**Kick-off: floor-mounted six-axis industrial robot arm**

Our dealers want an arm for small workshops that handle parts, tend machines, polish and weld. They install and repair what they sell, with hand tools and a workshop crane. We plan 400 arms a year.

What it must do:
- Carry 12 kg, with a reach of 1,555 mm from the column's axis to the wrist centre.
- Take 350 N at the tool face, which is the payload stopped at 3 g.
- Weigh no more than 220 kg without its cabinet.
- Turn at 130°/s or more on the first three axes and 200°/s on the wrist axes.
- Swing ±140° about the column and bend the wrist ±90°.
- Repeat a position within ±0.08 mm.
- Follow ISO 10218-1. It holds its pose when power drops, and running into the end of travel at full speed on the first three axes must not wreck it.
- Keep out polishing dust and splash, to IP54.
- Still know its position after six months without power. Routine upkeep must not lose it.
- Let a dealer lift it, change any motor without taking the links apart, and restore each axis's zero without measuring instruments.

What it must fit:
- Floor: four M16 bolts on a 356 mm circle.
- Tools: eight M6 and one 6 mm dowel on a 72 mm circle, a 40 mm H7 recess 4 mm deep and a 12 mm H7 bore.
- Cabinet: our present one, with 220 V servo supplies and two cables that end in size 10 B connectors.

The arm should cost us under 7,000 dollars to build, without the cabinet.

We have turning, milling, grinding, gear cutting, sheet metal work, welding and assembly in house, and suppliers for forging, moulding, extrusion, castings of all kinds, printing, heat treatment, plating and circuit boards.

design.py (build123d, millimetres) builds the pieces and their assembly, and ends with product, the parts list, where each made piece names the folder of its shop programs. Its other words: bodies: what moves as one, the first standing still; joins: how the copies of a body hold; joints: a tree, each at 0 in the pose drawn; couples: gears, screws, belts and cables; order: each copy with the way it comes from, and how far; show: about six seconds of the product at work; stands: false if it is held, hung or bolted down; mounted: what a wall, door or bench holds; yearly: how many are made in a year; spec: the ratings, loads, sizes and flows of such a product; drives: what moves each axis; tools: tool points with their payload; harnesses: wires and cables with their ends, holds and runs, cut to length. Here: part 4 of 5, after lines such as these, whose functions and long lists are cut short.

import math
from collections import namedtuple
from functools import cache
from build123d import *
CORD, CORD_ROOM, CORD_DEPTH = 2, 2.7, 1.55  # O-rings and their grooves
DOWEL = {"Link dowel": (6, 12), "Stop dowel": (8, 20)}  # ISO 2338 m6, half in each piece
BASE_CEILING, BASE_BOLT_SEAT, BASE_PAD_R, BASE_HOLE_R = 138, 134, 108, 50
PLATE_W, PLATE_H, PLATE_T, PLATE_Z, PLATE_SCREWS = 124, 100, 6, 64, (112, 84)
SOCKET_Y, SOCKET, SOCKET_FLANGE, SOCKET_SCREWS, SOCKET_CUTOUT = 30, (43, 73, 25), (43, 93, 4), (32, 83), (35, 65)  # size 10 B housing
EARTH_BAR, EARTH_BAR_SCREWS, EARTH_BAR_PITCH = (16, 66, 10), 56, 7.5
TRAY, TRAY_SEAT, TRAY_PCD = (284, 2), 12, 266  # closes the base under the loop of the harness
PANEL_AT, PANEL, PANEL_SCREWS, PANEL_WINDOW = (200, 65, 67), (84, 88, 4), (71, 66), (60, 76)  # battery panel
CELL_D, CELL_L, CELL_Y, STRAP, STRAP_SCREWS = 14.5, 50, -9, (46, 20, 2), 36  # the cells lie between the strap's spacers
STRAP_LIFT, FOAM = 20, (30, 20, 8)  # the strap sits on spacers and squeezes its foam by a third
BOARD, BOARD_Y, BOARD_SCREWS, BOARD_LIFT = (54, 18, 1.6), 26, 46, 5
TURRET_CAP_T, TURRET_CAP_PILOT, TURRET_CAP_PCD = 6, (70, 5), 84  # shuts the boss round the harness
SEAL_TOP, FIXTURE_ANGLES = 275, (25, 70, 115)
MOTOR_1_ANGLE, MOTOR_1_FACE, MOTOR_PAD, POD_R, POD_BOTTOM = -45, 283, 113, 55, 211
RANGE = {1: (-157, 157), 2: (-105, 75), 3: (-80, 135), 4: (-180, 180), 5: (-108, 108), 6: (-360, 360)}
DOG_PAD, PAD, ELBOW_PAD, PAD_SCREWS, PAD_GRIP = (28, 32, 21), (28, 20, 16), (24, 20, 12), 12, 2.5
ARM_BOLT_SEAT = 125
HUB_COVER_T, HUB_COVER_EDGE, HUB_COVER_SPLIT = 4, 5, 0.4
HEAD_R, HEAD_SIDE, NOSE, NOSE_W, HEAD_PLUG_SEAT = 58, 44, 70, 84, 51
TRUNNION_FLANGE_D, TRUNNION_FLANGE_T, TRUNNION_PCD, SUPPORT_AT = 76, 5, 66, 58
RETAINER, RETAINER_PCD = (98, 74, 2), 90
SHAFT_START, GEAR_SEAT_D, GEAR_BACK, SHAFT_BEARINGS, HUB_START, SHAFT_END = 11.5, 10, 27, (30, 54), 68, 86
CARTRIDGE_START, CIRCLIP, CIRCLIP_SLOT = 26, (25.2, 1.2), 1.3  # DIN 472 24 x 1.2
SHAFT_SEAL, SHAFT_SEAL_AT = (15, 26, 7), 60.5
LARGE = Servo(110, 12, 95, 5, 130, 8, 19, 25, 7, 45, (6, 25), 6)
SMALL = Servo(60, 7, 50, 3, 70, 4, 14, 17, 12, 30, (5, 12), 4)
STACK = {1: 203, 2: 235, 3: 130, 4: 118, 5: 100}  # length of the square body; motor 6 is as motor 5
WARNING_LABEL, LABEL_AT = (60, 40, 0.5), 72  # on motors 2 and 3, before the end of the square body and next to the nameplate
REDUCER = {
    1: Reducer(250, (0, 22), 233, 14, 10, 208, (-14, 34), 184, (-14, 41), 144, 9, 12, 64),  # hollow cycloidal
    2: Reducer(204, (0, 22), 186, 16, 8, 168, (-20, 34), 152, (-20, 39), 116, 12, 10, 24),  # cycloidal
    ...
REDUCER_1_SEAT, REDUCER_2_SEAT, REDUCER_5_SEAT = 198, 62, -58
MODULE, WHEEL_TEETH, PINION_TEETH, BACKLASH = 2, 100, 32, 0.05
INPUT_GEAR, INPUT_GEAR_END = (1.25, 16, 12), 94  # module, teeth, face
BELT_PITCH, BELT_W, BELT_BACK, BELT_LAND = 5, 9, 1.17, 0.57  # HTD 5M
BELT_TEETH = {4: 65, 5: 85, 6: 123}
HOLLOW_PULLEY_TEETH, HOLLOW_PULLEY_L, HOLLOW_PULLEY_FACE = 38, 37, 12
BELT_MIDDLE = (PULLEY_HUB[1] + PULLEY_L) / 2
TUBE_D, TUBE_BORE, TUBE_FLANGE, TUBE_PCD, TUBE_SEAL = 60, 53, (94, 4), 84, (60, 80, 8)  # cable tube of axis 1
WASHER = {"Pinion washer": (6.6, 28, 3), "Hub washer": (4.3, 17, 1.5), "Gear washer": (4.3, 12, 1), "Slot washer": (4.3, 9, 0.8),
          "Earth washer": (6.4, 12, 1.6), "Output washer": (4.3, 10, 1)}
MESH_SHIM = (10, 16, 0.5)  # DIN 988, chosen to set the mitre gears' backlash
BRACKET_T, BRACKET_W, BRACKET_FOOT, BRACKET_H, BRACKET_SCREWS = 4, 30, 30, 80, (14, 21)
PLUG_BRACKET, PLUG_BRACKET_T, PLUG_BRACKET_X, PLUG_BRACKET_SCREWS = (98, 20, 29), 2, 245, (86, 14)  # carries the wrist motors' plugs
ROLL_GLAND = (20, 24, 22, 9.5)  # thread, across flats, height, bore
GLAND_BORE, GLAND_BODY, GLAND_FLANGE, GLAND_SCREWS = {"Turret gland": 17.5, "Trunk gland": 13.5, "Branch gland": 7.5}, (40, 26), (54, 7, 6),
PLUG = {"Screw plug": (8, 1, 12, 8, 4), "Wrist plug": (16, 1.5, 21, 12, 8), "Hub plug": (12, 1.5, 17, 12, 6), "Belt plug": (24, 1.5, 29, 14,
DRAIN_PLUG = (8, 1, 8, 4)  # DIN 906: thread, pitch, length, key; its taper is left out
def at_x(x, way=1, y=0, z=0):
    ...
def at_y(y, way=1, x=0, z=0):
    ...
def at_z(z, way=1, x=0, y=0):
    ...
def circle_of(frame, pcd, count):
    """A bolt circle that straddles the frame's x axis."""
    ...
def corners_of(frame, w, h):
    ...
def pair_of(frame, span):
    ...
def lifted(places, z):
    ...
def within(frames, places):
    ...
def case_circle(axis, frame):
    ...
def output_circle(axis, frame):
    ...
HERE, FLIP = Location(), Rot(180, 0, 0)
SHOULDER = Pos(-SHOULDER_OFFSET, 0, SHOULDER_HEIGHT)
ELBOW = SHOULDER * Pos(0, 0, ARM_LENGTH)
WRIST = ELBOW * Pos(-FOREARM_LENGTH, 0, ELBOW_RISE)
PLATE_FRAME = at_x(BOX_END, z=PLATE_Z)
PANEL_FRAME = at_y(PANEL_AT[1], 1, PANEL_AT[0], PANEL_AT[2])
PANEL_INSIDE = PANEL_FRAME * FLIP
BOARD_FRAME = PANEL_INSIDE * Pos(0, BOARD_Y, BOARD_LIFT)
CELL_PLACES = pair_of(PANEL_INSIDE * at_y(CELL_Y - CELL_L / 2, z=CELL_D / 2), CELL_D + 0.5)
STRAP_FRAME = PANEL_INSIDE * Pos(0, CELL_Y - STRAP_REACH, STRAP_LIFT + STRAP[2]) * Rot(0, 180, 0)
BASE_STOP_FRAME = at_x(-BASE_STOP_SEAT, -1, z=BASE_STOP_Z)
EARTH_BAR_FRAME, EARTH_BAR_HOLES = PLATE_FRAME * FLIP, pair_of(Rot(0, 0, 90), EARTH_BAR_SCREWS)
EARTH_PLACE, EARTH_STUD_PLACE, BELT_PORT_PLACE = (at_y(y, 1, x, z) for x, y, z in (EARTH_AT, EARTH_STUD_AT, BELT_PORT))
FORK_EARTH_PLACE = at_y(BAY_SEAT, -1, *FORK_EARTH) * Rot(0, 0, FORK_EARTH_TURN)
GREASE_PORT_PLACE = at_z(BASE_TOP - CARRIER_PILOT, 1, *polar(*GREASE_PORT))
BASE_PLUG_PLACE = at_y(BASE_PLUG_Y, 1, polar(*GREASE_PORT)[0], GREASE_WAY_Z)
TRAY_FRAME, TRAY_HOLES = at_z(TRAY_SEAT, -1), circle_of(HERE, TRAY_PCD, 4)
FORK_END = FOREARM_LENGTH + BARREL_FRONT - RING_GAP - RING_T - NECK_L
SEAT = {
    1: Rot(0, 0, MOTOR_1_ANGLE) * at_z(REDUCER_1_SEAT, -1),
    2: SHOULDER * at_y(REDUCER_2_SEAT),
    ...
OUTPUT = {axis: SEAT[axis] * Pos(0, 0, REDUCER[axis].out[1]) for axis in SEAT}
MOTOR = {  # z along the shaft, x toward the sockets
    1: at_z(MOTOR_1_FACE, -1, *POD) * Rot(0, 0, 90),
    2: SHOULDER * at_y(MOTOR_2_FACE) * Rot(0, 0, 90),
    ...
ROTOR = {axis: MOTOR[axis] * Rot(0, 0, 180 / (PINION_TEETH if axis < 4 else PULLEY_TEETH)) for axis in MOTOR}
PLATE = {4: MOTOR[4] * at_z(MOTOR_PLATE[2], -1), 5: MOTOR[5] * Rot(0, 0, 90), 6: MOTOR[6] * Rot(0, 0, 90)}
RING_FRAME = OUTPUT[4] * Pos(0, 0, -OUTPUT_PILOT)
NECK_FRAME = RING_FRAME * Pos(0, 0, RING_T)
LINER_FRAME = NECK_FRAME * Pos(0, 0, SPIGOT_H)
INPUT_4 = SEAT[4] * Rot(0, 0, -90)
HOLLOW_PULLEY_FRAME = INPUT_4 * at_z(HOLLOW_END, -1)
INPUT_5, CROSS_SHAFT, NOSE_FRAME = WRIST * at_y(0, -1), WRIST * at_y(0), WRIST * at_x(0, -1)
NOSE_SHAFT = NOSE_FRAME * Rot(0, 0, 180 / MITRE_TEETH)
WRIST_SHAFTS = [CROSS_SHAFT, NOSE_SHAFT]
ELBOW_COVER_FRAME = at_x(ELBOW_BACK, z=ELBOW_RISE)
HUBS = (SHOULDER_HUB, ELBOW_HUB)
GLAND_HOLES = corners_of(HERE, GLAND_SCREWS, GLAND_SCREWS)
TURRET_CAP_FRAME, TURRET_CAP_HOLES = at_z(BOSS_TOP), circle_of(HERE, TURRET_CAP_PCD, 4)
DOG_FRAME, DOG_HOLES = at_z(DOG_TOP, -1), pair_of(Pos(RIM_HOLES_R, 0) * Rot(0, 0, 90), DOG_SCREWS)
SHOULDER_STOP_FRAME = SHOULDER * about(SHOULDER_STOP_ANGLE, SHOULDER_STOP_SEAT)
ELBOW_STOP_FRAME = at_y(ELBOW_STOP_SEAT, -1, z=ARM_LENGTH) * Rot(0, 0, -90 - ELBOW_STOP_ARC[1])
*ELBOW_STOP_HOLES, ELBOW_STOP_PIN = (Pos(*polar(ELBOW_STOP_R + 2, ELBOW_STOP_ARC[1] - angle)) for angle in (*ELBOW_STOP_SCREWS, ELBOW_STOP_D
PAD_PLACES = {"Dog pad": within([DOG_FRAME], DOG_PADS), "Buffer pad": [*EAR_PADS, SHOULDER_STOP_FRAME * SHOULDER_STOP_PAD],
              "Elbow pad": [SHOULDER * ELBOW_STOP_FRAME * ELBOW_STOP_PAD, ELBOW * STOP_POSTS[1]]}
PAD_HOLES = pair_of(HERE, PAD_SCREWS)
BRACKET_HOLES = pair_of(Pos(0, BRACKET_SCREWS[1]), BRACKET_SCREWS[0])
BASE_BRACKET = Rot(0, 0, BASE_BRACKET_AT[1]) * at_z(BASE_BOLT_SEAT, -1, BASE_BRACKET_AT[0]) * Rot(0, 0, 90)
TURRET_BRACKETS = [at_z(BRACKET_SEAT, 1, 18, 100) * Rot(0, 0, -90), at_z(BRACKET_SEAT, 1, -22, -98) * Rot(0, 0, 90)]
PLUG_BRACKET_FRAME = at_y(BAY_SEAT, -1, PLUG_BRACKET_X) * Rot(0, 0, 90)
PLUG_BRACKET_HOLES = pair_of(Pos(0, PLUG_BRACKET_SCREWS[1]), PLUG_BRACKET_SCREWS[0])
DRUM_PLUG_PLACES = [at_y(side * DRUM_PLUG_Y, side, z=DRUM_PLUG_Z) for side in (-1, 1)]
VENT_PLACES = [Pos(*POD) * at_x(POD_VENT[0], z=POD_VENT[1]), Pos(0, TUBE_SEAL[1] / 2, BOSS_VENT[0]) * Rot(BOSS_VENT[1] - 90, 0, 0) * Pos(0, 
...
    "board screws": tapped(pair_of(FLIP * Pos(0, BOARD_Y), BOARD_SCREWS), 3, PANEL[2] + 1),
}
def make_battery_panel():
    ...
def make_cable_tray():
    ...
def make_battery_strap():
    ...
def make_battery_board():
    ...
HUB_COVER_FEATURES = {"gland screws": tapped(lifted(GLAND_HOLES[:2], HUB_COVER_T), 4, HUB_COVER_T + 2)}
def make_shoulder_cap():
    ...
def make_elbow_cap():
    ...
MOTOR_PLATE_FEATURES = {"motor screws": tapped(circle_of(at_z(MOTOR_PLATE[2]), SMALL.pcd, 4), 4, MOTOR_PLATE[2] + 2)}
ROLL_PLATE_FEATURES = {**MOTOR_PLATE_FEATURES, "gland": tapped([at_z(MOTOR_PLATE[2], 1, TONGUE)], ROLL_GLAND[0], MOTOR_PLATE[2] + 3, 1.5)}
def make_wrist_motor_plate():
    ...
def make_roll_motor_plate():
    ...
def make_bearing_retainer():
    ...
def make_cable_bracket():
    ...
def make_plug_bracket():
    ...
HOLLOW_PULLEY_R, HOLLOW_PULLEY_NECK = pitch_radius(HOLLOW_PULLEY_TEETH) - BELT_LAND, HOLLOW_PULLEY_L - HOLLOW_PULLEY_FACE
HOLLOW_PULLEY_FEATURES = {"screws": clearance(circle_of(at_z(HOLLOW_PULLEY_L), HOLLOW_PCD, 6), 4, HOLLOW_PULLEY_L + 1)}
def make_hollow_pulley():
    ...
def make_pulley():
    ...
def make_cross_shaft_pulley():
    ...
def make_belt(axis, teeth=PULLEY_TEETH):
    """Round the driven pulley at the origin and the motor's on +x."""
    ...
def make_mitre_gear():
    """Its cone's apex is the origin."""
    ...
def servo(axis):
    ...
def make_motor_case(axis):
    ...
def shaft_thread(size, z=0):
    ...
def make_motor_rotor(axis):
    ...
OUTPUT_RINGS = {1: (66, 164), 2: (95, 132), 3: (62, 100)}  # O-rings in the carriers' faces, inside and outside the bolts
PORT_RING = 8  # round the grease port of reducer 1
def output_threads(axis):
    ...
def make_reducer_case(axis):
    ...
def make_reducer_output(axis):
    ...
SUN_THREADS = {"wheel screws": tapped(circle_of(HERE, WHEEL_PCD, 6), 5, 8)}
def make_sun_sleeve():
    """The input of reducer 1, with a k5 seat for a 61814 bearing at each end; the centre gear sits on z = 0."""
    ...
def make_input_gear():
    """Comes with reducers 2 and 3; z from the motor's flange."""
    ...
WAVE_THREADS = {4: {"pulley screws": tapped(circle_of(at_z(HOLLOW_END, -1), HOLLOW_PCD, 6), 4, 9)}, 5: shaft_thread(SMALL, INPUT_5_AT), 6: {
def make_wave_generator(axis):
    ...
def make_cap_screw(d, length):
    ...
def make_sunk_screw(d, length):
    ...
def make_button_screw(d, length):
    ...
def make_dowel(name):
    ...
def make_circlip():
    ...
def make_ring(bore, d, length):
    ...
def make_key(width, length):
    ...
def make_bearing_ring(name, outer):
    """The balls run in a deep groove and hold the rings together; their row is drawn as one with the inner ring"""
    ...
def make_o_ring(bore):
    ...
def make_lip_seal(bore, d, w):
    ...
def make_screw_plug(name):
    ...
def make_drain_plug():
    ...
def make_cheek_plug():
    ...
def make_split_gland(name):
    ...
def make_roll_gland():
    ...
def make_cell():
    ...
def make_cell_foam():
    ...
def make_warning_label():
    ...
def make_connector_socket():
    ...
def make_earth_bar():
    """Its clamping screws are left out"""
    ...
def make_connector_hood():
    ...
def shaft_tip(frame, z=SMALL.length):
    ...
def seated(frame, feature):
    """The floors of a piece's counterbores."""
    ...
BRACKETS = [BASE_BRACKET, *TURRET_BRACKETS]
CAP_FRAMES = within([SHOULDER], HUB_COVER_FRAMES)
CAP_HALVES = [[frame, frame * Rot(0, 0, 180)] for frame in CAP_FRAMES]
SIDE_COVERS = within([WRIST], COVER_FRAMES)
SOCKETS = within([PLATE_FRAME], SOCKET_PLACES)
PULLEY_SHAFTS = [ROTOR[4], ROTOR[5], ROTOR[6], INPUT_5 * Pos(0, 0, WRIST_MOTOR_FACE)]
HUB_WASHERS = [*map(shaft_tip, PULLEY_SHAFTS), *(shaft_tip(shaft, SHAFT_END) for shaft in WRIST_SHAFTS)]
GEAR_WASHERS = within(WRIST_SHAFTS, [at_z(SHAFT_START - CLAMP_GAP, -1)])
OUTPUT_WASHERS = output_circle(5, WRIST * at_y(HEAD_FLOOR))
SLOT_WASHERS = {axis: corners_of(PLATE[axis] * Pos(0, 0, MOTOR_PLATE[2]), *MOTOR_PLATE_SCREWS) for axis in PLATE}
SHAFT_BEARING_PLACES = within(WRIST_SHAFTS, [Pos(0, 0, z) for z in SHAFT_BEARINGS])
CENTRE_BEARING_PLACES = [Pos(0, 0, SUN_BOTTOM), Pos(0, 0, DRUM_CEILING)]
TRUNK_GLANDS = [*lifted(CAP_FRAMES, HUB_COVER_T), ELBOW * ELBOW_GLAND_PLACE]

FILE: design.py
BRANCH_GLAND, WRIST_GLAND = ELBOW * ELBOW_COVER_FRAME * COVER_GLAND_PLACE, PLATE[4] * ROLL_PLATE_FEATURES["gland"].places[0]
TURRET_GLAND = TURRET_CAP_FRAME * Pos(0, 0, TURRET_CAP_T)
DRAIN_PLUGS = [CUP_DRAIN_PLACE, *VENT_PLACES]
LABEL_PLACES = [MOTOR[axis] * at_x(-LARGE.frame / 2, -1, z=LABEL_AT - STACK[axis]) for axis in (2, 3)]
SCREW_PLUGS = [*DRUM_PLUG_PLACES, *CUP_PLUG_PLACES, SHOULDER * ARM_PLUG_PLACE, *within([ELBOW], ELBOW_PLUG_PLACES), BASE_PLUG_PLACE]
EARTHS = {"base earth": EARTH_PLACE, "turret earth": TURRET_EARTH_PLACE, "arm earth": SHOULDER * ARM_EARTH_PLACE, "elbow earth": ELBOW * ELBOW_EARTH_PLACES[1],
          "wrist earth": ELBOW * ELBOW_EARTH_PLACES[0], "fork earth": WRIST * FORK_EARTH_PLACE}
DOWEL_PLACES = {"Link dowel": [NECK_FRAME * RING_PIN, WRIST * at_x(FORK_END) * TAIL_PIN], "Stop dowel": [SHOULDER * ELBOW_STOP_FRAME * ELBOW_STOP_PIN]}
SQUEEZED = Pos(0, 0, -CORD_DEPTH / 2)

SCREWS = {  # (thread, length) of ISO 4762, or of ISO 7380 with "button", and where the heads bear
    "connector plate": ((4, 12), corners_of(PLATE_FRAME * Pos(0, 0, PLATE_T), *PLATE_SCREWS)),
    "sockets": ((4, 8), within(SOCKETS, corners_of(at_z(SOCKET_FLANGE[2]), *SOCKET_SCREWS))),
    "battery panel": ((4, 10), corners_of(PANEL_FRAME * Pos(0, 0, PANEL[2]), *PANEL_SCREWS)),
    "tray": ((4, 10), lifted(within([TRAY_FRAME], TRAY_HOLES), TRAY[1])),
    "strap": ((3, 25), pair_of(PANEL_INSIDE * Pos(0, CELL_Y, STRAP_LIFT + STRAP[2]), STRAP_SCREWS)),
    "board": ((3, 10), pair_of(BOARD_FRAME * Pos(0, 0, BOARD[2]), BOARD_SCREWS)),
    "earth bar": ((4, 16), lifted(within([EARTH_BAR_FRAME], EARTH_BAR_HOLES), EARTH_BAR[2])),
    "earth stud": ((6, 12), lifted([EARTH_STUD_PLACE], WASHER["Earth washer"][2])),
    **{name: ((5, 8), [place]) for name, place in EARTHS.items()},
    "base bracket": ((5, 12), lifted(within([BASE_BRACKET], BRACKET_HOLES), BRACKET_T)),
    "turret brackets": ((5, 12), lifted(within(TURRET_BRACKETS, BRACKET_HOLES), BRACKET_T)),
    "turret cap": ((4, 12), within([TURRET_CAP_FRAME], TURRET_CAP_FEATURES["screws"].places)),
    "plug bracket": ((4, 10), lifted(within([WRIST * PLUG_BRACKET_FRAME], PLUG_BRACKET_HOLES), PLUG_BRACKET_T)),
    "base stop": ((10, 50), seated(BASE_STOP_FRAME, BASE_STOP_FEATURES["screw seats"])),
    "dog": ((10, 25), seated(HERE, TURRET_FEATURES["dog screw seats"])),
    "shoulder stop": ((8, 40), seated(SHOULDER_STOP_FRAME, SHOULDER_STOP_FEATURES["screw seats"])),
    **{f"{name}-{k}": ((4, 8, "button"), lifted(within([place], PAD_HOLES), PAD_GRIP)) for name, places in PAD_PLACES.items() for k, place in enumerate(places, 1)},
    "centre gear": ((5, 16), within([WHEEL_FRAME], WHEEL_FEATURES["screws"].places)),
    "cable tube": ((4, 12), within([TUBE_FRAME], TUBE_FEATURES["screws"].places)),
    **{f"case {axis}": ((REDUCER[axis].screw, length), case_circle(axis, SEAT[axis] * Pos(0, 0, REDUCER[axis].flange[1]))) for axis, length in ((1, 35), (2, 35), (3, 35), (4, 25), (6, 30))},
    "case 5": ((4, 20), case_circle(5, SEAT[5] * at_z(REDUCER[5].flange[0], -1))),
    "output 1": ((12, 40), output_circle(1, Rot(0, 0, MOTOR_1_ANGLE) * at_z(BASE_BOLT_SEAT, -1))),
    "output 2": ((10, 40), output_circle(2, SHOULDER * at_y(ARM_BOLT_SEAT))),
    "output 3": ((10, 40), output_circle(3, ELBOW * at_y(ARM_BOLT_SEAT))),
    "output 4": ((5, 20), within([RING_FRAME], RING_FEATURES["output screws"].places)),
    "output 5": ((4, 16), lifted(OUTPUT_WASHERS, WASHER["Output washer"][2])),
    "output 6": ((4, 14), seated(TOOL_FRAME, TOOL_FEATURES["screw seats"])),
    **{f"motor {axis}": ((8, 25) if axis < 4 else (4, 12), circle_of(MOTOR[axis] * at_z(-servo(axis).flange, -1), servo(axis).pcd, 4)) for axis in MOTOR},
    "pinion": ((6, 16), lifted([shaft_tip(ROTOR[1], LARGE.length)], WASHER["Pinion washer"][2])),
    **{f"input gear {axis}": ((6, 60), lifted([ROTOR[axis]], INPUT_GEAR_END)) for axis in (2, 3)},
    "caps": ((4, 12), [place for hub, frame in zip(HUBS, CAP_FRAMES) for place in hub_cover_holes(hub, frame * Pos(0, 0, HUB_COVER_T))]),
    **{f"gland {k}": ((4, 12), lifted(within([place], GLAND_HOLES), GLAND_FLANGE[2])) for k, place in enumerate([*TRUNK_GLANDS, BRANCH_GLAND, TURRET_GLAND], 1)},
    "elbow stop": ((8, 30), seated(SHOULDER * ELBOW_STOP_FRAME, ELBOW_STOP_FEATURES["screw seats"])),
    "elbow cover": ((4, 20), seated(ELBOW * ELBOW_COVER_FRAME, ELBOW_COVER_FEATURES["screw seats"])),
    "hollow pulley": ((4, 45), within([HOLLOW_PULLEY_FRAME], HOLLOW_PULLEY_FEATURES["screws"].places)),
    "liner": ((3, 8), within([LINER_FRAME], LINER_FEATURES["screws"].places)),
    "neck": ((6, 30), within([NECK_FRAME], RING_BOLTS)),
    "fork": ((6, 25), within([NECK_FRAME], TAIL_BOLTS)),
    **{f"plate {axis}": ((4, 16), lifted(places, WASHER["Slot washer"][2])) for axis, places in SLOT_WASHERS.items()},
    # the pulleys' screws have low heads: belt 4 passes between one and the housing's wall, and the others turn under the side covers
    **{f"hub {k}": ((4, 10, "button") if k < 6 else (4, 10), lifted([place], WASHER["Hub washer"][2])) for k, place in enumerate(HUB_WASHERS, 1)},
    **{f"mitre gear {k}": ((4, 10), lifted([place], WASHER["Gear washer"][2])) for k, place in enumerate(GEAR_WASHERS, 1)},
    "trunnion": ((4, 12), within([CROSS_SHAFT], TRUNNION_FEATURES["screws"].places)),
    "retainer": ((3, 8), circle_of(WRIST * RETAINER_SEAT * Pos(0, 0, RETAINER[2]), RETAINER_PCD, 4)),
}
SUNK_SCREWS = within(SIDE_COVERS, COVER_SCREW_PLACES)


def each(places, piece):
    return [place * piece for place in places]


def screw_places(*size):
    return [place for other, places in SCREWS.values() if other == size for place in places]


def cap_screws(*size):
    return each(screw_places(*size), make_cap_screw(*size))


def button_screws(*size):
    return each(screw_places(*size, "button"), make_button_screw(*size))


def dowels(name):
    return each(lifted(DOWEL_PLACES[name], -DOWEL[name][1] / 2), make_dowel(name))


if __name__ == "__main__":
    belt_plane = Pos(0, 0, HUB_START + BELT_MIDDLE - BELT_W / 2)
    assembly = Compound(children=[
        HERE * make_base(),  # Base-1
        PLATE_FRAME * make_connector_plate(),  # Connector plate-1
        *each(SOCKETS, make_connector_socket()),  # Connector socket
        *each(lifted(SOCKETS, SOCKET[2]), make_connector_hood()),  # Connector hood
        EARTH_BAR_FRAME * make_earth_bar(),  # Earth bar-1
        EARTH_STUD_PLACE * make_ring(*WASHER["Earth washer"]),  # Earth washer-1
        PANEL_FRAME * make_battery_panel(),  # Battery panel-1
        *each(CELL_PLACES, make_cell()),  # Encoder cell
        *each(pair_of(PANEL_INSIDE * Pos(0, CELL_Y), STRAP_SCREWS), make_ring(3.2, 6, STRAP_LIFT)),  # Strap spacer
        STRAP_FRAME * make_battery_strap(),  # Battery strap-1
        PANEL_INSIDE * at_z(STRAP_LIFT, -1, y=CELL_Y) * make_cell_foam(),  # Cell foam-1
        *each(pair_of(PANEL_INSIDE * Pos(0, BOARD_Y), BOARD_SCREWS), make_ring(3.2, 6, BOARD_LIFT)),  # Board spacer
        BOARD_FRAME * make_battery_board(),  # Battery board-1
        BASE_STOP_FRAME * make_base_stop(),  # Base stop-1
        *each(BRACKETS, make_cable_bracket()),  # Cable bracket
        TRAY_FRAME * make_cable_tray(),  # Cable tray-1
        TUBE_FRAME * make_cable_tube(),  # Cable tube-1
        TUBE_FRAME * make_tube_liner(),  # Tube liner-1
        HERE * make_turret(),  # Turret-1
        TURRET_CAP_FRAME * make_turret_cap(),  # Turret cap-1
        SEAT[1] * make_reducer_case(1),  # Reducer 1 case-1
        SEAT[1] * make_reducer_output(1),  # Reducer 1 output-1
        WHEEL_FRAME * make_sun_sleeve(),  # Reducer 1 input-1
        WHEEL_FRAME * make_centre_gear(),  # Centre gear-1
        *each(CENTRE_BEARING_PLACES, make_bearing_ring("61814", False)),  # Centre bearing inner
        *each(CENTRE_BEARING_PLACES, make_bearing_ring("61814", True)),  # Centre bearing outer
        at_z(SEAL_TOP, -1) * make_lip_seal(*TUBE_SEAL),  # Lip seal-1
        MOTOR[1] * make_motor_case(1),  # Motor 1-1
        ROTOR[1] * make_motor_rotor(1),  # Rotor 1-1
        ROTOR[1] * Pos(0, 0, LARGE.shoulder) * make_motor_pinion(),  # Motor pinion-1
        shaft_tip(ROTOR[1], LARGE.length) * make_ring(*WASHER["Pinion washer"]),  # Pinion washer-1
        DOG_FRAME * make_stop_dog(),  # Stop dog-1
        SHOULDER_STOP_FRAME * make_shoulder_stop(),  # Shoulder stop-1
        *each(PAD_PLACES["Dog pad"], make_dog_pad()),  # Dog pad
        *each(PAD_PLACES["Buffer pad"], make_buffer_pad()),  # Buffer pad
        *each(PAD_PLACES["Elbow pad"], make_elbow_pad()),  # Elbow pad
        SEAT[2] * make_reducer_case(2),  # Reducer 2 case-1
        SEAT[2] * make_reducer_output(2),  # Reducer 2 output-1
        ROTOR[2] * make_input_gear(),  # Reducer 2 input-1
        MOTOR[2] * make_motor_case(2),  # Motor 2-1
        ROTOR[2] * make_motor_rotor(2),  # Rotor 2-1
        SHOULDER * make_lower_arm(),  # Lower arm-1
        *each(CAP_HALVES[0], make_shoulder_cap()),  # Shoulder cap
        *each(CAP_HALVES[1], make_elbow_cap()),  # Elbow cap
        SHOULDER * ELBOW_STOP_FRAME * make_elbow_stop(),  # Elbow stop-1
        ELBOW * make_elbow_housing(),  # Elbow housing-1
        ELBOW * ELBOW_COVER_FRAME * make_elbow_cover(),  # Elbow cover-1
        SEAT[3] * make_reducer_case(3),  # Reducer 3 case-1

        SEAT[3] * make_reducer_output(3),  # Reducer 3 output-1
        ROTOR[3] * make_input_gear(),  # Reducer 3 input-1
        MOTOR[3] * make_motor_case(3),  # Motor 3-1
        ROTOR[3] * make_motor_rotor(3),  # Rotor 3-1
        *each(LABEL_PLACES, make_warning_label()),  # Warning label
        *each([ROTOR[axis] * motor_key_place(LARGE) for axis in (1, 2, 3)], make_key(*LARGE.key)),  # Motor key
        SEAT[4] * make_reducer_case(4),  # Reducer 4 case-1
        SEAT[4] * make_reducer_output(4),  # Reducer 4 output-1
        INPUT_4 * make_wave_generator(4),  # Reducer 4 input-1
        HOLLOW_PULLEY_FRAME * make_hollow_pulley(),  # Hollow pulley-1
        MOTOR[4] * make_motor_case(4),  # Motor 4-1
        ROTOR[4] * make_motor_rotor(4),  # Rotor 4-1
        PLATE[4] * make_roll_motor_plate(),  # Roll motor plate-1
        HOLLOW_PULLEY_FRAME * Pos(0, 0, HOLLOW_PULLEY_NECK + (HOLLOW_PULLEY_FACE - BELT_W) / 2) * make_belt(4, HOLLOW_PULLEY_TEETH),  # Belt 4-1
        RING_FRAME * make_output_ring(),  # Output ring-1
        LINER_FRAME * make_cable_liner(),  # Cable liner-1
        NECK_FRAME * make_neck(),  # Neck-1
        WRIST * make_fork(),  # Fork-1
        WRIST * PLUG_BRACKET_FRAME * make_plug_bracket(),  # Plug bracket-1
        *each(SIDE_COVERS, make_side_cover()),  # Side cover
        *each([MOTOR[5], MOTOR[6]], make_motor_case(5)),  # Wrist motor
        *each([ROTOR[5], ROTOR[6]], make_motor_rotor(5)),  # Wrist rotor
        *each([PLATE[5], PLATE[6]], make_wrist_motor_plate()),  # Wrist motor plate
        *each(lifted(PULLEY_SHAFTS, SMALL.shoulder), make_pulley()),  # Pulley
        *each(within(PULLEY_SHAFTS, [motor_key_place(SMALL)]), make_key(*SMALL.key)),  # Pulley key
        INPUT_5 * belt_plane * make_belt(5),  # Belt 5-1
        CROSS_SHAFT * belt_plane * make_belt(6),  # Belt 6-1
        SEAT[5] * make_reducer_case(5),  # Reducer 5 case-1
        SEAT[5] * make_reducer_output(5),  # Reducer 5 output-1
        SEAT[5] * FLIP * make_wave_generator(5),  # Reducer 5 input-1
        WRIST * make_wrist_head(),  # Wrist head-1
        CENTRING_FRAME * make_centring_pin(),  # Centring pin-1
        WRIST * at_z(HEAD_PLUG_SEAT) * make_screw_plug("Wrist plug"),  # Wrist plug-1
        CROSS_SHAFT * make_trunnion(),  # Trunnion-1
        CROSS_SHAFT * Pos(0, 0, SUPPORT_AT) * make_bearing_ring("16010", False),  # Support bearing inner-1
        CROSS_SHAFT * Pos(0, 0, SUPPORT_AT) * make_bearing_ring("16010", True),  # Support bearing outer-1
        WRIST * RETAINER_SEAT * make_bearing_retainer(),  # Bearing retainer-1
        NOSE_FRAME * make_nose_ring(),  # Nose ring-1
        *each(WRIST_SHAFTS, make_wrist_shaft()),  # Wrist shaft
        *each(WRIST_SHAFTS, make_mitre_gear()),  # Mitre gear
        *each(within(WRIST_SHAFTS, [GEAR_KEY_PLACE]), make_key(*GEAR_KEY)),  # Gear key
        *each(within(WRIST_SHAFTS, [HUB_KEY_PLACE]), make_key(*HUB_KEY)),  # Hub key
        *each(SHAFT_BEARING_PLACES, make_bearing_ring("6901", False)),  # Shaft bearing inner
        *each(SHAFT_BEARING_PLACES, make_bearing_ring("6901", True)),  # Shaft bearing outer
        *each(lifted(WRIST_SHAFTS, SLEEVE_AT), make_bearing_sleeve()),  # Bearing sleeve
        *each(lifted(WRIST_SHAFTS, COLLAR_AT), make_bearing_collar()),  # Bearing collar
        *each(lifted(WRIST_SHAFTS, GEAR_BACK), make_ring(*MESH_SHIM)),  # Mesh shim
        *each(lifted(WRIST_SHAFTS, SHAFT_BEARINGS[0] - CIRCLIP[1]), make_circlip()),  # Circlip
        *each(within(WRIST_SHAFTS, [at_z(SHAFT_SEAL_AT + SHAFT_SEAL[2], -1)]), make_lip_seal(*SHAFT_SEAL)),  # Shaft seal
        CROSS_SHAFT * Pos(0, 0, HUB_START) * make_cross_shaft_pulley(),  # Cross shaft pulley-1
        SEAT[6] * make_reducer_case(6),  # Reducer 6 case-1
        SEAT[6] * make_reducer_output(6),  # Reducer 6 output-1
        NOSE_SHAFT * Pos(0, 0, NOSE_END) * make_wave_generator(6),  # Reducer 6 input-1
        TOOL_FRAME * make_tool_flange(),  # Tool flange-1
        TURRET_GLAND * make_split_gland("Turret gland"),  # Turret gland-1
        *each(TRUNK_GLANDS, make_split_gland("Trunk gland")),  # Trunk gland
        BRANCH_GLAND * make_split_gland("Branch gland"),  # Branch gland-1
        WRIST_GLAND * make_roll_gland(),  # Wrist gland-1
        *each(SCREW_PLUGS, make_screw_plug("Screw plug")),  # Screw plug
        *each(within([SHOULDER], HUB_PLUG_PLACES), make_screw_plug("Hub plug")),  # Hub plug
        *each(DRAIN_PLUGS, make_drain_plug()),  # Drain plug
        ELBOW * BELT_PORT_PLACE * make_screw_plug("Belt plug"),  # Belt plug-1
        WRIST * CHEEK_PLUG_PLACE * make_cheek_plug(),  # Cheek plug-1
        *each([MOTOR[axis] * FLIP * SQUEEZED for axis in (1, 2, 3)], make_o_ring(LARGE.pilot)),  # Motor seal
        TURRET_CAP_FRAME * SQUEEZED * make_o_ring(TURRET_CAP_PILOT[0]),  # Cap seal-1
        SEAT[1] * SQUEEZED * make_o_ring(REDUCER[1].body_d),  # Case seal 1-1
        SEAT[2] * SQUEEZED * make_o_ring(REDUCER[2].body_d),  # Case seal 2-1
        SEAT[3] * SQUEEZED * make_o_ring(REDUCER[3].body_d),  # Case seal 3-1
        OUTPUT[1] * SQUEEZED * make_o_ring(OUTPUT_RINGS[1][0]),  # Tube seal-1
        OUTPUT[1] * SQUEEZED * make_o_ring(OUTPUT_RINGS[1][1]),  # Output seal 1-1
        GREASE_PORT_PLACE * FLIP * SQUEEZED * make_o_ring(PORT_RING),  # Port seal-1
        OUTPUT[2] * SQUEEZED * make_o_ring(OUTPUT_RINGS[2][0]),  # Inner seal 2-1
        OUTPUT[2] * SQUEEZED * make_o_ring(OUTPUT_RINGS[2][1]),  # Output seal 2-1
        OUTPUT[3] * SQUEEZED * make_o_ring(OUTPUT_RINGS[3][0]),  # Inner seal 3-1
        OUTPUT[3] * SQUEEZED * make_o_ring(OUTPUT_RINGS[3][1]),  # Output seal 3-1
        *dowels("Link dowel"),  # Link dowel
        *dowels("Stop dowel"),  # Stop dowel
        *each(HUB_WASHERS, make_ring(*WASHER["Hub washer"])),  # Hub washer
        *each(GEAR_WASHERS, make_ring(*WASHER["Gear washer"])),  # Gear washer
        *each(OUTPUT_WASHERS, make_ring(*WASHER["Output washer"])),  # Output washer
        *each(sum(SLOT_WASHERS.values(), []), make_ring(*WASHER["Slot washer"])),  # Slot washer
        *each(SUNK_SCREWS, make_sunk_screw(3, 8)),  # Cover screw
        *button_screws(4, 8),  # Button screw M4x8
        *button_screws(4, 10),  # Button screw M4x10
        *cap_screws(3, 8),  # Screw M3x8
        *cap_screws(3, 10),  # Screw M3x10
        *cap_screws(3, 25),  # Screw M3x25
        *cap_screws(4, 8),  # Screw M4x8
        *cap_screws(4, 10),  # Screw M4x10
        *cap_screws(4, 12),  # Screw M4x12
        *cap_screws(4, 14),  # Screw M4x14
        *cap_screws(4, 16),  # Screw M4x16
        *cap_screws(4, 20),  # Screw M4x20
        *cap_screws(4, 30),  # Screw M4x30
        *cap_screws(4, 45),  # Screw M4x45
        *cap_screws(5, 8),  # Screw M5x8
        *cap_screws(5, 12),  # Screw M5x12
        *cap_screws(5, 16),  # Screw M5x16
        *cap_screws(5, 20),  # Screw M5x20
        *cap_screws(5, 25),  # Screw M5x25
        *cap_screws(6, 12),  # Screw M6x12
        *cap_screws(6, 16),  # Screw M6x16
        *cap_screws(6, 25),  # Screw M6x25
        *cap_screws(6, 30),  # Screw M6x30
        *cap_screws(6, 35),  # Screw M6x35
        *cap_screws(6, 60),  # Screw M6x60
        *cap_screws(8, 25),  # Screw M8x25
        *cap_screws(8, 30),  # Screw M8x30
        *cap_screws(8, 35),  # Screw M8x35
        *cap_screws(8, 40),  # Screw M8x40
        *cap_screws(10, 25),  # Screw M10x25
        *cap_screws(10, 35),  # Screw M10x35
        *cap_screws(10, 40),  # Screw M10x40
        *cap_screws(10, 50),  # Screw M10x50
        *cap_screws(12, 40),  # Screw M12x40
    ])


# ================================================================ the product
def point(frame, x=0, y=0, z=0):
    return [round(v, 3) for v in (frame * Pos(x, y, z)).position]


def way(frame, x=0, y=0, z=1):
    return [round(v, 6) for v in (frame * Pos(x, y, z)).position - frame.position]


def threads(features):
    return [{"male": False, "d": holes.d, "pitch": holes.pitch, "from": point(place), "to": point(place, z=-holes.depth)}
            for holes in features.values() if isinstance(holes, Holes) and holes.kind == "tapped" for place in holes.places]


def stud(d, pitch, length):
    return [{"male": True, "d": d, "pitch": pitch, "from": [0, 0, 0], "to": [0, 0, -length]}]


def copies(piece, *numbers):
    return [f"{piece}-{number}" for number in numbers]


def screw_name(d, length, head="cap"):
    return f"{'Button screw' if head == 'button' else 'Screw'} M{d}x{length}"


def screws(*sets):
    """The copies in those screw sets."""
    names, count = [], {}
    for name, (size, places) in SCREWS.items():
        first, count[size] = count.get(size, 0) + 1, count.get(size, 0) + len(places)
        if name in sets:
            names += copies(screw_name(*size), *range(first, count[size] + 1))
    return names


BLUE, DARK, MOTOR_GREY = "#089ce0 paint", "#3b3b3d paint", "#62686f paint"
IRON, CAST_ALLOY, ALLOY, STEEL, GEAR_STEEL, MILD, SHEET = "ductile iron", "aluminium A356", "aluminium 6061-T6", "steel C45", "alloy steel 42CrMo4", "mild steel S235", "steel DC01"
MADE = {
    "Base": (IRON, BLUE, BASE_FEATURES),
    "Turret": (IRON, BLUE, TURRET_FEATURES),
    "Lower arm": (IRON, BLUE, ARM_FEATURES),
    "Elbow housing": (CAST_ALLOY, BLUE, ELBOW_FEATURES),
    "Elbow cover": (CAST_ALLOY, BLUE, ELBOW_COVER_FEATURES),
    "Neck": (CAST_ALLOY, BLUE, NECK_FEATURES),
    "Fork": (CAST_ALLOY, BLUE, FORK_FEATURES),
    "Side cover": (CAST_ALLOY, BLUE, SIDE_COVER_FEATURES),
    "Wrist head": (CAST_ALLOY, BLUE, HEAD_FEATURES),
    "Cable tube": (STEEL, "blackened steel", TUBE_FEATURES),
    "Centre gear": (GEAR_STEEL, "bright steel", WHEEL_FEATURES),
    "Motor pinion": (GEAR_STEEL, "bright steel", {}),
    "Output ring": (STEEL, "nickel", RING_FEATURES),
    "Cable liner": ("acetal (POM)", "white plastic", LINER_FEATURES),
    "Hollow pulley": (ALLOY, "aluminium", HOLLOW_PULLEY_FEATURES),
    "Trunnion": (STEEL, "blackened steel", TRUNNION_FEATURES),
    "Nose ring": (ALLOY, "aluminium", NOSE_FEATURES),
    "Wrist shaft": ("alloy steel 42CrMo4", "bright steel", SHAFT_FEATURES),
    "Bearing sleeve": (STEEL, "bright steel", {}),
    "Bearing collar": (STEEL, "bright steel", {}),
    "Tool flange": (STEEL, "nickel", TOOL_FEATURES),
    "Shoulder stop": (STEEL, "blackened steel", SHOULDER_STOP_FEATURES),
    "Base stop": (STEEL, "blackened steel", BASE_STOP_FEATURES),
    "Stop dog": (STEEL, "blackened steel", DOG_FEATURES),
    "Elbow stop": (STEEL, "blackened steel", ELBOW_STOP_FEATURES),
    "Buffer pad": ("TPU", "#dfe25a plastic", PAD_FEATURES),
    "Connector plate": (MILD, DARK, CONNECTOR_PLATE_FEATURES),
    "Battery panel": (MILD, BLUE, PANEL_FEATURES),
    "Battery strap": (MILD, "zinc steel", {}),
    "Battery board": ("FR4", "green plastic", {}),
    "Shoulder cap": ("aluminium 5052-H32", BLUE, HUB_COVER_FEATURES),
    "Elbow cap": ("aluminium 5052-H32", BLUE, HUB_COVER_FEATURES),
    "Roll motor plate": (MILD, "zinc steel", ROLL_PLATE_FEATURES),
    "Wrist motor plate": (MILD, "zinc steel", MOTOR_PLATE_FEATURES),
    "Bearing retainer": (SHEET, "zinc steel", {}),
    "Cable bracket": ("structural steel S355", BLUE, {}),
    "Turret cap": (ALLOY, BLUE, TURRET_CAP_FEATURES),
    "Elbow pad": ("TPU", "#dfe25a plastic", ELBOW_PAD_FEATURES),
    "Tube liner": ("acetal (POM)", "white plastic", {}),
    "Cable tray": (SHEET, "zinc steel", {}),
    "Dog pad": ("TPU", "#dfe25a plastic", DOG_PAD_FEATURES),
    "Centring pin": (STEEL, "bright steel", {}),
    "Plug bracket": (SHEET, "zinc steel", {}),
}
pieces = {name: {"folder": name.lower().replace(" ", "_"), "material": material, "finish": finish, "threads": threads(features)} for name, (material, finish, features) in MADE.items()}


def buy(name, sold_as, material, finish, grams, **more):
    pieces[name] = {"bought": sold_as, "material": material, "finish": finish, "grams": grams, **more}


for axis, case, rotor, rating, grams in ((1, "Motor 1", "Rotor 1", "1.8 kW 6 N m", 9800), (2, "Motor 2", "Rotor 2", "2.5 kW 8 N m", 11200), (3, "Motor 3", "Rotor 3", "1.2 kW 4 N m", 6600),
                                         (4, "Motor 4", "Rotor 4", "400 W 1.27 N m", 1600), (5, "Wrist motor", "Wrist rotor", "200 W 0.64 N m", 1200)):
    speed, brake = ("3000 rpm", 10) if axis < 4 else ("3000 rpm, 6000 at most", 1.5)
    sold_as = f"AC servo motor, {servo(axis).frame} frame, 220 V {rating}, {speed}, with shaft seal, {brake} N m 24 V brake and absolute encoder"
    buy(case, sold_as, "aluminium and steel", MOTOR_GREY, 0.75 * grams)
    buy(rotor, sold_as, "steel", "bright steel", 0.25 * grams, threads=threads(shaft_thread(servo(axis))))
RATIO = {1: 36.75, 2: 121, 3: 121, 4: 50, 5: 80, 6: 80}
for axis, kind, torque, grams in ((1, "cycloidal reducer, hollow, size 100, with centre sleeve", 980, (5600, 9400, 900)), (2, "cycloidal reducer, size 100, with input gear", 1000, (3300, 8000, 250)),
                                  (3, "cycloidal reducer, size 42, with input gear", 412, (1750, 4400, 250)), (4, "strain wave reducer, hollow shaft, size 32", 76, (2800, 950, 600)),
                                  (5, "strain wave reducer, input shaft, size 20", 34, (850, 280, 220)), (6, "strain wave reducer, keyed hub, size 17", 22, (500, 160, 80))):
    sold_as = f"{kind}, {RATIO[axis]} to 1, {torque} N m, sealed at the output"
    buy(f"Reducer {axis} case", sold_as, "alloy steel", "blackened steel", grams[0])
    buy(f"Reducer {axis} output", sold_as, "alloy steel", "bright steel", grams[1], threads=threads(output_threads(axis)))
    buy(f"Reducer {axis} input", sold_as, "alloy steel", "bright steel", grams[2], threads=threads(SUN_THREADS if axis == 1 else WAVE_THREADS.get(axis, {})))
for axis, teeth in BELT_TEETH.items():
    buy(f"Belt {axis}", f"timing belt HTD {teeth * BELT_PITCH}-5M-9, endless, {teeth} teeth", "rubber", "black rubber", round(0.16 * teeth), flexible=True)
for ring, share in (("inner", 0.4), ("outer", 0.6)):
    buy(f"Centre bearing {ring}", "ball bearing 61814, 70 x 90 x 10", "bearing steel", "ground steel", 140 * share)
    buy(f"Support bearing {ring}", "ball bearing 16010-2RS, 50 x 80 x 10", "bearing steel", "ground steel", 180 * share)
    buy(f"Shaft bearing {ring}", "ball bearing 6901-2RS, 12 x 24 x 6", "bearing steel", "ground steel", 11 * share)
for name, (width, length) in (("Motor key", LARGE.key), ("Pulley key", SMALL.key), ("Hub key", HUB_KEY), ("Gear key", GEAR_KEY)):
    buy(name, f"parallel key DIN6885 A {width} x {width} x {length}, steel C45", "steel", "bright steel", round(width * width * length * 0.0073, 1))
for name, (bore, d, thickness) in WASHER.items():
    buy(name, f"plain washer {bore} x {d} x {thickness}, steel", "steel", "zinc steel", round((d * d - bore * bore) * thickness * 0.0062, 1))
for name, (d, pitch, _, length, _) in PLUG.items():
    buy(name, f"screw plug DIN908 M{d}x{pitch}, steel, with sealing ring", "steel", "zinc steel", round(d * d / 11), threads=stud(d, pitch, length))
for name, bore in GLAND_BORE.items():
    buy(name, f"split cable gland with flange and gasket, two halves, rubber clamping insert for {bore} mm, IP65, polyamide", "PA6", "black plastic", 30)
buy("Wrist gland", f"split cable gland M{ROLL_GLAND[0]}x1.5, body and cap nut in two halves, slit rubber clamping insert for {ROLL_GLAND[3]} mm, polyamide", "PA6", "black plastic", 12, threads=stud(ROLL_GLAND[0], 1.5, 7))
for name, bore in (("Motor seal", LARGE.pilot), ("Tube seal", OUTPUT_RINGS[1][0]), ("Port seal", PORT_RING), ("Cap seal", TURRET_CAP_PILOT[0]),
                   *((f"Case seal {axis}", REDUCER[axis].body_d) for axis in OUTPUT_RINGS),
                   *((f"Inner seal {axis}", OUTPUT_RINGS[axis][0]) for axis in (2, 3)), *((f"Output seal {axis}", rings[1]) for axis, rings in OUTPUT_RINGS.items())):
    pieces[name] = {"bought": f"ORING {bore}x{CORD}"}
for name, (d, length) in DOWEL.items():
    pieces[name] = {"bought": f"ISO2338 {d}x{length}"}
# Screws on or in the cast aluminium are tightened to what it bears: M4 to 2 N m (3.5 on washers), M5 to 5 and M6 to 5 N m.
# Those of reducer 3 bear on its steel flange, go 17 deep, and are tightened to 12 N m: 10 kN each, half of what strips the thread.
# Its case then holds 1750 N m by friction, against 1030 at the peak and 1210 from the brake.
for size, _ in SCREWS.values():  # cap screws are class 12.9; all are set with medium threadlocker
    pieces[screw_name(*size)] = {"bought": f"{'ISO7380' if 'button' in size else 'ISO4762'} M{size[0]}x{size[1]}"}
for name in ("neck", "fork", "output 6"):
    pieces[screw_name(*SCREWS[name][0])]["finish"] = "zinc steel"
pieces["Cover screw"] = {"bought": "ISO10642 M3x8"}
buy("Pulley", "timing pulley HTD 5M, 24 teeth, 9 mm belt, bore 14, keyway", "aluminium", "aluminium", 40)
buy("Cross shaft pulley", "timing pulley HTD 5M, 24 teeth, 9 mm belt, bore 12, keyway", "aluminium", "aluminium", 42)
buy("Mitre gear", "mitre bevel gear, module 1.25, 24 teeth, hardened, bore 10, keyway", "alloy steel", "ground steel", 45)
buy("Lip seal", "rotary shaft seal 60 x 80 x 8, type A, nbr", "rubber", "black rubber", 39)
buy("Shaft seal", "rotary shaft seal 15 x 26 x 7, type A, fkm", "rubber", "black rubber", 5)
buy("Circlip", "bore circlip DIN 472 24 x 1.2, groove 25.2 x 1.3", "spring steel", "blackened spring steel", 1.4)
buy("Mesh shim", "shim ring 10 x 16 x 0.5, steel, DIN 988", "steel", "bright steel", 0.5)
buy("Drain plug", "taper plug DIN906 M8x1, steel", "steel", "blackened steel", 2.5, threads=stud(*DRAIN_PLUG[:3]))
buy("Cheek plug", "push-in blanking plug for a 5 mm hole, nbr", "rubber", "black rubber", 0.3)
buy("Earth bar", "earth terminal bar, brass, 12 ways to 6 mm2", "brass", "brass", 75)
buy("Encoder cell", "lithium cell ER14505, 3.6 V 2.4 Ah, with leads", "steel", "#1f62b8 plastic", 19)
buy("Board spacer", "spacer sleeve 3.2 x 6 x 5, nylon", "PA6", "white plastic", 0.1)
buy("Strap spacer", "spacer sleeve 3.2 x 6 x 20, brass", "brass", "brass", 3.4)
buy("Cell foam", "EPDM foam pad 30 x 20 x 8, self-adhesive", "foam", "black rubber", 0.7)
buy("Warning label", "warning label 60 x 40 x 0.5, self-adhesive aluminium, printed: sling the arm before this motor comes off, its brake goes with it", "aluminium", "#f5c400 paint", 3)
buy("Connector socket", "heavy-duty connector set, size 10 B, two levers, leading earth contact, coded; crimp insert X1: three modules of 3 x 40 A + 4 x 10 A, 830 V; X2: 42 x 10 A, 250 V",
    "aluminium", DARK, 210)
buy("Connector hood", pieces["Connector socket"]["bought"], "aluminium", DARK, 220)  # they end the cabinet's two cables, which are left out

MOTORS = {**{axis: [f"Motor {axis}-1", f"Rotor {axis}-1"] for axis in (1, 2, 3, 4)}, 5: ["Wrist motor-1", "Wrist rotor-1"], 6: ["Wrist motor-2", "Wrist rotor-2"]}


def pulley_set(k):
    return [f"Pulley-{k}", f"Pulley key-{k}", f"Hub washer-{k}", *screws(f"hub {k}")]


def shaft_set(k):
    return [*(f"{piece}-{k}" for piece in ("Wrist shaft", "Mitre gear", "Gear key", "Hub key", "Bearing sleeve", "Bearing collar", "Gear washer", "Mesh shim")),
            *copies("Shaft bearing inner", 2 * k - 1, 2 * k), f"Hub washer-{k + 4}", *screws(f"mitre gear {k}", f"hub {k + 4}")]


def pad_sets(name, *numbers):
    return [*copies(name, *numbers), *screws(*copies(name, *numbers))]


def first(*names):
    return [f"{name}-1" for name in names]


bodies = {
    "base": ["Base-1"],
    "turret": [*first("Turret", "Reducer 1 case", "Reducer 2 case", "Motor 1", "Motor 2", "Lip seal", "Stop dog", "Shoulder stop", "Case seal 1", "Case seal 2"),
               *first("Turret cap", "Cap seal", "Turret gland"), *pad_sets("Dog pad", 1, 2), *pad_sets("Buffer pad", 1, 2, 3),
               "Centre bearing outer-2", "Warning label-1", *copies("Cable bracket", 2, 3), *copies("Motor seal", 1, 2), *copies("Screw plug", 1, 2, 3, 4), *copies("Drain plug", 1, 2, 3),
               *screws("case 1", "case 2", "motor 1", "motor 2", "dog", "shoulder stop", "turret brackets", "turret earth", "turret cap", "gland 5")],
    "input 1": [*first("Reducer 1 input", "Centre gear"), *copies("Centre bearing inner", 1, 2), *screws("centre gear")],
    "rotor 1": [*first("Rotor 1", "Motor pinion", "Pinion washer", "Motor key"), *screws("pinion")],
    "rotor 2": [*first("Rotor 2", "Reducer 2 input"), "Motor key-2", *screws("input gear 2")],
    "lower arm": [*first("Lower arm", "Reducer 2 output", "Reducer 3 output", "Elbow stop", "Stop dowel", "Output seal 2", "Output seal 3", "Inner seal 2", "Inner seal 3"),
                  *copies("Shoulder cap", 1, 2), *copies("Elbow cap", 1, 2), *pad_sets("Elbow pad", 1), "Screw plug-5", *copies("Hub plug", 1, 2), *copies("Trunk gland", 1, 2),
                  *screws("output 2", "output 3", "caps", "gland 1", "gland 2", "elbow stop", "arm earth")],
    "elbow": [*first("Elbow housing", "Elbow cover", "Reducer 3 case", "Reducer 4 case", "Motor 3", "Motor 4", "Roll motor plate", "Belt 4", "Belt plug", "Case seal 3", "Branch gland", "Wrist gland"),
              "Trunk gland-3", "Motor seal-3", "Warning label-2", *pad_sets("Elbow pad", 2), *copies("Screw plug", 6, 7), *copies("Slot washer", 1, 2, 3, 4),
              *screws("case 3", "case 4", "motor 3", "motor 4", "plate 4", "elbow cover", "gland 3", "gland 4", "elbow earth", "wrist earth")],
    "rotor 3": [*first("Rotor 3", "Reducer 3 input"), "Motor key-3", *screws("input gear 3")],
    "input 4": [*first("Reducer 4 input", "Hollow pulley"), *screws("hollow pulley")],
    "rotor 4": ["Rotor 4-1", *pulley_set(1)],
    "forearm": [*first("Neck", "Fork", "Output ring", "Cable liner", "Reducer 4 output", "Reducer 5 case", "Support bearing outer", "Bearing retainer", "Belt 5", "Belt 6", "Plug bracket", "Cheek plug"),
                *copies("Side cover", 1, 2), *copies("Wrist motor", 1, 2), *copies("Wrist motor plate", 1, 2), *copies("Slot washer", *range(5, 13)), *copies("Cover screw", *range(1, 17)),
                *copies("Link dowel", 1, 2), *screws("output 4", "liner", "neck", "fork", "case 5", "motor 5", "motor 6", "plate 5", "plate 6", "retainer", "fork earth", "plug bracket")],
    "rotor 5": ["Wrist rotor-1", *pulley_set(2)],
    "rotor 6": ["Wrist rotor-2", *pulley_set(3)],
    "input 5": ["Reducer 5 input-1", *pulley_set(4)],
    "head": [*first("Wrist head", "Centring pin", "Wrist plug", "Trunnion", "Nose ring", "Support bearing inner", "Reducer 5 output", "Reducer 6 case"), *copies("Shaft bearing outer", 1, 2, 3, 4),
             *copies("Circlip", 1, 2), *copies("Shaft seal", 1, 2), *copies("Output washer", *range(1, 9)), *screws("output 5", "trunnion", "case 6")],
    "cross shaft": [*shaft_set(1), "Cross shaft pulley-1"],
    "input 6": [*shaft_set(2), "Reducer 6 input-1"],
    "flange": [*first("Tool flange", "Reducer 6 output"), *screws("output 6")],
}


def hinge(name, on, moves, frame, limits=None):
    return {"name": name, "type": "hinge", "on": on, "moves": moves, "at": point(frame), "axis": way(frame), **({"range": list(limits)} if limits else {})}


joints = [
    hinge("axis 1", "base", "turret", at_z(REDUCER_1_SEAT), RANGE[1]),
    hinge("axis 2", "turret", "lower arm", SEAT[2], RANGE[2]),
    hinge("axis 3", "lower arm", "elbow", SEAT[3], RANGE[3]),
    hinge("axis 4", "elbow", "forearm", SEAT[4], RANGE[4]),
    hinge("axis 5", "forearm", "head", CROSS_SHAFT, RANGE[5]),
    hinge("axis 6", "head", "flange", OUTPUT[6], RANGE[6]),
    *(hinge(f"rotor {axis}", on, f"rotor {axis}", MOTOR[axis]) for axis, on in enumerate(("turret", "turret", "elbow", "elbow", "forearm", "forearm"), 1)),
    hinge("input 1", "turret", "input 1", WHEEL_FRAME),
    hinge("input 4", "elbow", "input 4", INPUT_4),
    hinge("input 5", "forearm", "input 5", SEAT[5] * FLIP),
    hinge("cross shaft", "head", "cross shaft", SHAFT_BEARING_PLACES[0]),
    hinge("input 6", "head", "input 6", SHAFT_BEARING_PLACES[2]),
]

couples = [
    *({"follows": body, "drive": f"axis {axis}", "ratio": sense * RATIO[axis], "between": first(f"Reducer {axis} input", f"Reducer {axis} output"), "unit": True}
      for axis, body, sense in ((1, "input 1", -1), (2, "rotor 2", 1), (3, "rotor 3", -1), (4, "input 4", -1), (5, "input 5", 1), (6, "input 6", -1))),
    {"follows": "rotor 1", "drive": "input 1", "ratio": WHEEL_TEETH / PINION_TEETH, "between": first("Motor pinion", "Centre gear")},
    {"follows": "rotor 4", "drive": "input 4", "between": first("Pulley", "Hollow pulley"), "belt": "Belt 4-1"},
    {"follows": "rotor 5", "drive": "input 5", "between": copies("Pulley", 2, 4), "belt": "Belt 5-1"},
    {"follows": "cross shaft", "drive": "input 6", "ratio": -1, "between": copies("Mitre gear", 1, 2)},
    # the cross shaft is carried round by axis 5 too, and the controller adds that turn to motor 6
    {"follows": "rotor 6", "drive": "cross shaft", "between": ["Pulley-3", "Cross shaft pulley-1"], "belt": "Belt 6-1"},
]


# ---------------------------------------------------------------- order of assembly
def put(names, frame=None, travel=60, **more):
    """One step: the copies come down the frame's z axis."""
    return {"put": [names] if isinstance(names, str) else names, **({"from": way(frame), "travel": travel} if frame else {}), **more}


def drive(name):
    (_, length, *_), places = SCREWS[name]
    return put(screws(name), places[0], length + 2)


def drive_singly(name):
    return [{**drive(name), "put": [screw]} for screw in screws(name)]


def aside(name, steps, frame, travel):
    return [{"group": name, "steps": steps}, put(f"@{name}", frame, travel)]


def bearing(name, k):
    return [f"{name} bearing inner-{k}", f"{name} bearing outer-{k}"]


def reducer(axis, parts=("case", "output")):
    return [f"Reducer {axis} {part}-1" for part in parts]


def pad_steps(name, *numbers):
    return [step for k in numbers for step in (put(f"{name}-{k}", PAD_PLACES[name][k - 1], 15), drive(f"{name}-{k}"))]


def dowel_step(name, k=1):
    return put(f"{name}-{k}", DOWEL_PLACES[name][k - 1], 20)


def plug_steps(*numbers):
    return [put(f"Screw plug-{k}", SCREW_PLUGS[k - 1], 12) for k in numbers]


def pulley_steps(k):
    shaft = PULLEY_SHAFTS[k - 1]
    return [put(f"Pulley key-{k}", shaft * motor_key_place(SMALL), 10), put(f"Pulley-{k}", shaft, 25), put(f"Hub washer-{k}", shaft, 10), drive(f"hub {k}")]


def main_motor_steps(axis):
    gear = [put("Motor pinion-1", ROTOR[1]), put("Pinion washer-1", ROTOR[1]), drive("pinion")] if axis == 1 else [put(reducer(axis, ["input"]), ROTOR[axis]), drive(f"input gear {axis}")]
    bench = [put(MOTORS[axis]), put(f"Motor key-{axis}", ROTOR[axis] * motor_key_place(LARGE), 10), *gear]
    return [put(f"Motor seal-{axis}", MOTOR[axis] * FLIP), *aside(f"motor {axis}", bench, MOTOR[axis] * FLIP, 200), drive(f"motor {axis}")]


def centre_sleeve_steps():
    """Each bearing is pressed on by its inner ring, with the sleeve's other end on the anvil; the outer rings slide into their seats."""
    return [put(reducer(1, ["input"])), put(bearing("Centre", 1), FLIP), put("Centre gear-1", HERE), drive("centre gear"), put(bearing("Centre", 2), HERE)]


def belt_motor_steps(axis, motor_plate):
    k = axis - 3
    bench = [put(MOTORS[axis]), put(motor_plate, MOTOR[axis], 40), drive(f"motor {axis}"), *pulley_steps(k)]
    # Belt 4 is hung on the hollow pulley first, and the motor's pulley enters its loop.
    motor, belt = aside(f"motor {axis}", bench, PLATE[axis], 170), [put(f"Belt {axis}-1", in_place="wound")]
    return [*(belt + motor if axis == 4 else motor + belt), put(copies("Slot washer", *range(4 * k - 3, 4 * k + 1)), PLATE[axis], 20), drive(f"plate {axis}")]


def cartridge_steps(k, housing):
    """A wrist shaft with its mitre gear, on two bearings in its housing."""
    shaft = WRIST_SHAFTS[k - 1]
    gear = [put(f"Wrist shaft-{k}"), put(f"Mesh shim-{k}", shaft * FLIP, 25), put(f"Gear key-{k}", shaft * GEAR_KEY_PLACE, 10), put(f"Mitre gear-{k}", shaft * FLIP, 25),
            put(f"Gear washer-{k}", shaft * FLIP, 10), drive(f"mitre gear {k}")]
    return [put(housing), put(bearing("Shaft", 2 * k - 1), shaft * FLIP), put(f"Circlip-{k}", shaft * FLIP, 15), *aside(f"shaft {k}", gear, shaft * FLIP, 70),
            put(f"Bearing sleeve-{k}", shaft), put(bearing("Shaft", 2 * k), shaft), put(f"Bearing collar-{k}", shaft), put(f"Shaft seal-{k}", shaft),
            {"put": [f"Hub key-{k}"], "path": [way(shaft, 2.6, 0, 0), way(shaft, 0, 0, 20)]}]


# The robot is built on a stand that leaves the base open from below.
# It is lifted by four eyebolts in its feet, folded to axis 2 at 45 and axis 3 at -80 degrees.
# The earth screws are only started here, and tightened over their ring lugs with the harness
# Covers, plates and the wrist's flanges go on with liquid gasket, and the gear cases are greased before their plugs go in
order = [
    put("Base-1"), put("Cable bracket-1", FLIP, 150), drive("base bracket"), drive("base earth"), put("Earth washer-1", EARTH_STUD_PLACE, 20), drive("earth stud"),
    put("Base stop-1", BASE_STOP_FRAME), drive("base stop"),
    *aside("turret", [
        put("Turret-1"), put("Lip seal-1", FLIP, 120), put("Case seal 1-1", FLIP),
        *aside("reducer 1", [put(reducer(1)), *aside("centre sleeve", centre_sleeve_steps(), HERE, 60)], FLIP, 110),
        drive("case 1"), put(first("Tube seal", "Port seal", "Output seal 1"), FLIP), put("Cable tube-1", FLIP, 150), drive("cable tube"), put("Tube liner-1", HERE, 150),
        put("Stop dog-1", FLIP), drive("dog"), *pad_steps("Dog pad", 1, 2), *pad_steps("Buffer pad", 1, 2)], HERE, 60),
    drive("output 1"), put("Cap seal-1", HERE), put("Turret cap-1", HERE, 20), drive("turret cap"),
    put(copies("Cable bracket", 2, 3), HERE), drive("turret brackets"), drive("turret earth"), *main_motor_steps(1),
    put("Case seal 2-1", SEAT[2]), put(reducer(2), SEAT[2], 80), drive("case 2"),
    put("Shoulder stop-1", SEAT[2]), drive("shoulder stop"), *pad_steps("Buffer pad", 3),
    put(first("Inner seal 2", "Output seal 2"), SEAT[2]), put("Lower arm-1", SEAT[2]), drive("output 2"), *main_motor_steps(2),
    dowel_step("Stop dowel"), put("Elbow stop-1", ELBOW_STOP_FRAME), drive("elbow stop"), *pad_steps("Elbow pad", 1),
    *aside("elbow", [put("Elbow housing-1"), *pad_steps("Elbow pad", 2),
                     put("Case seal 3-1", SEAT[3]), put(reducer(3), SEAT[3]), drive("case 3"), put(first("Inner seal 3", "Output seal 3"), SEAT[3])], SEAT[3] * FLIP, 60),
    drive("output 3"), *main_motor_steps(3),
    *aside("reducer 4", [put(reducer(4, ["case", "output", "input"])), put("Hollow pulley-1", HOLLOW_PULLEY_FRAME), drive("hollow pulley")], SEAT[4], 120),
    drive("case 4"), *belt_motor_steps(4, "Roll motor plate-1"),
    put("Output ring-1", SEAT[4]), drive("output 4"), put("Cable liner-1", SEAT[4], 130), drive("liner"), dowel_step("Link dowel"), put("Neck-1", SEAT[4]), *drive_singly("neck"),
    *aside("wrist", [
        put("Fork-1"), dowel_step("Link dowel", 2), put("Plug bracket-1", INPUT_5), drive("plug bracket"),
        *aside("head", [put("Wrist head-1"), put("Centring pin-1", CROSS_SHAFT, 90)], NOSE_FRAME, 130), put(reducer(5, ["case", "output", "input"]), INPUT_5), drive("case 5"),
        put(copies("Output washer", *range(1, 9)), CROSS_SHAFT, 110), drive("output 5"), *pulley_steps(4),
        *aside("trunnion", cartridge_steps(1, "Trunnion-1"), CROSS_SHAFT, 90), drive("trunnion"),
        put(bearing("Support", 1), CROSS_SHAFT), put("Bearing retainer-1", CROSS_SHAFT), drive("retainer"),
        put("Cross shaft pulley-1", CROSS_SHAFT), put("Hub washer-5", CROSS_SHAFT), drive("hub 5"),
        *aside("nose", [*cartridge_steps(2, "Nose ring-1"), put(reducer(6, ["case", "output", "input"]), NOSE_FRAME), put("Hub washer-6", NOSE_FRAME), drive("hub 6")], NOSE_FRAME, 70),
        drive("case 6"), put("Tool flange-1", NOSE_FRAME), drive("output 6"), put("Wrist plug-1", HERE)], SEAT[4], 40),
    *drive_singly("fork"),
    *plug_steps(*range(1, len(SCREW_PLUGS) + 1)), put(copies("Hub plug", 1, 2), SEAT[2], 100), put("Belt plug-1", BELT_PORT_PLACE, 20),
    *(put(f"Drain plug-{k}", place, 12) for k, place in enumerate(DRAIN_PLUGS, 1)),
    *map(drive, ("arm earth", "elbow earth", "wrist earth", "fork earth")),
    # the harnesses go in here, and the sockets are wired in front of the open box
    put("Wrist gland-1", WRIST_GLAND, 120),
    *aside("connectors", [put("Connector plate-1"), put(copies("Connector socket", 1, 2), PLATE_FRAME), drive("sockets"), put("Earth bar-1", EARTH_BAR_FRAME), drive("earth bar")], PLATE_FRAME, 60),
    drive("connector plate"), put("Cable tray-1", FLIP), drive("tray"),
    put([*copies("Shoulder cap", 1, 2), *copies("Elbow cap", 1, 2)], SEAT[2]), drive("caps"),
    put(copies("Trunk gland", 1, 2, 3), SEAT[2]), put("Turret gland-1", HERE, 20), *(drive(f"gland {k}") for k in (1, 2, 3, 5)),
    *belt_motor_steps(5, "Wrist motor plate-1"), *belt_motor_steps(6, "Wrist motor plate-2"),
    *aside("battery pack", [put("Battery panel-1"), put(copies("Encoder cell", 1, 2), PANEL_INSIDE), put(copies("Strap spacer", 1, 2), PANEL_INSIDE),
                            *aside("strap", [put("Battery strap-1"), put("Cell foam-1", PANEL_FRAME)], PANEL_INSIDE, 30), drive("strap"),
                            put(copies("Board spacer", 1, 2), PANEL_INSIDE), put("Battery board-1", PANEL_INSIDE), drive("board")], PANEL_FRAME, 40),
    drive("battery panel"),
    put("Elbow cover-1", ELBOW_COVER_FRAME), drive("elbow cover"), put("Branch gland-1", ELBOW_COVER_FRAME), drive("gland 4"),
    put("Cheek plug-1", CHEEK_PLUG_PLACE, 40), *(put(f"Side cover-{k}", frame) for k, frame in enumerate(SIDE_COVERS, 1)),
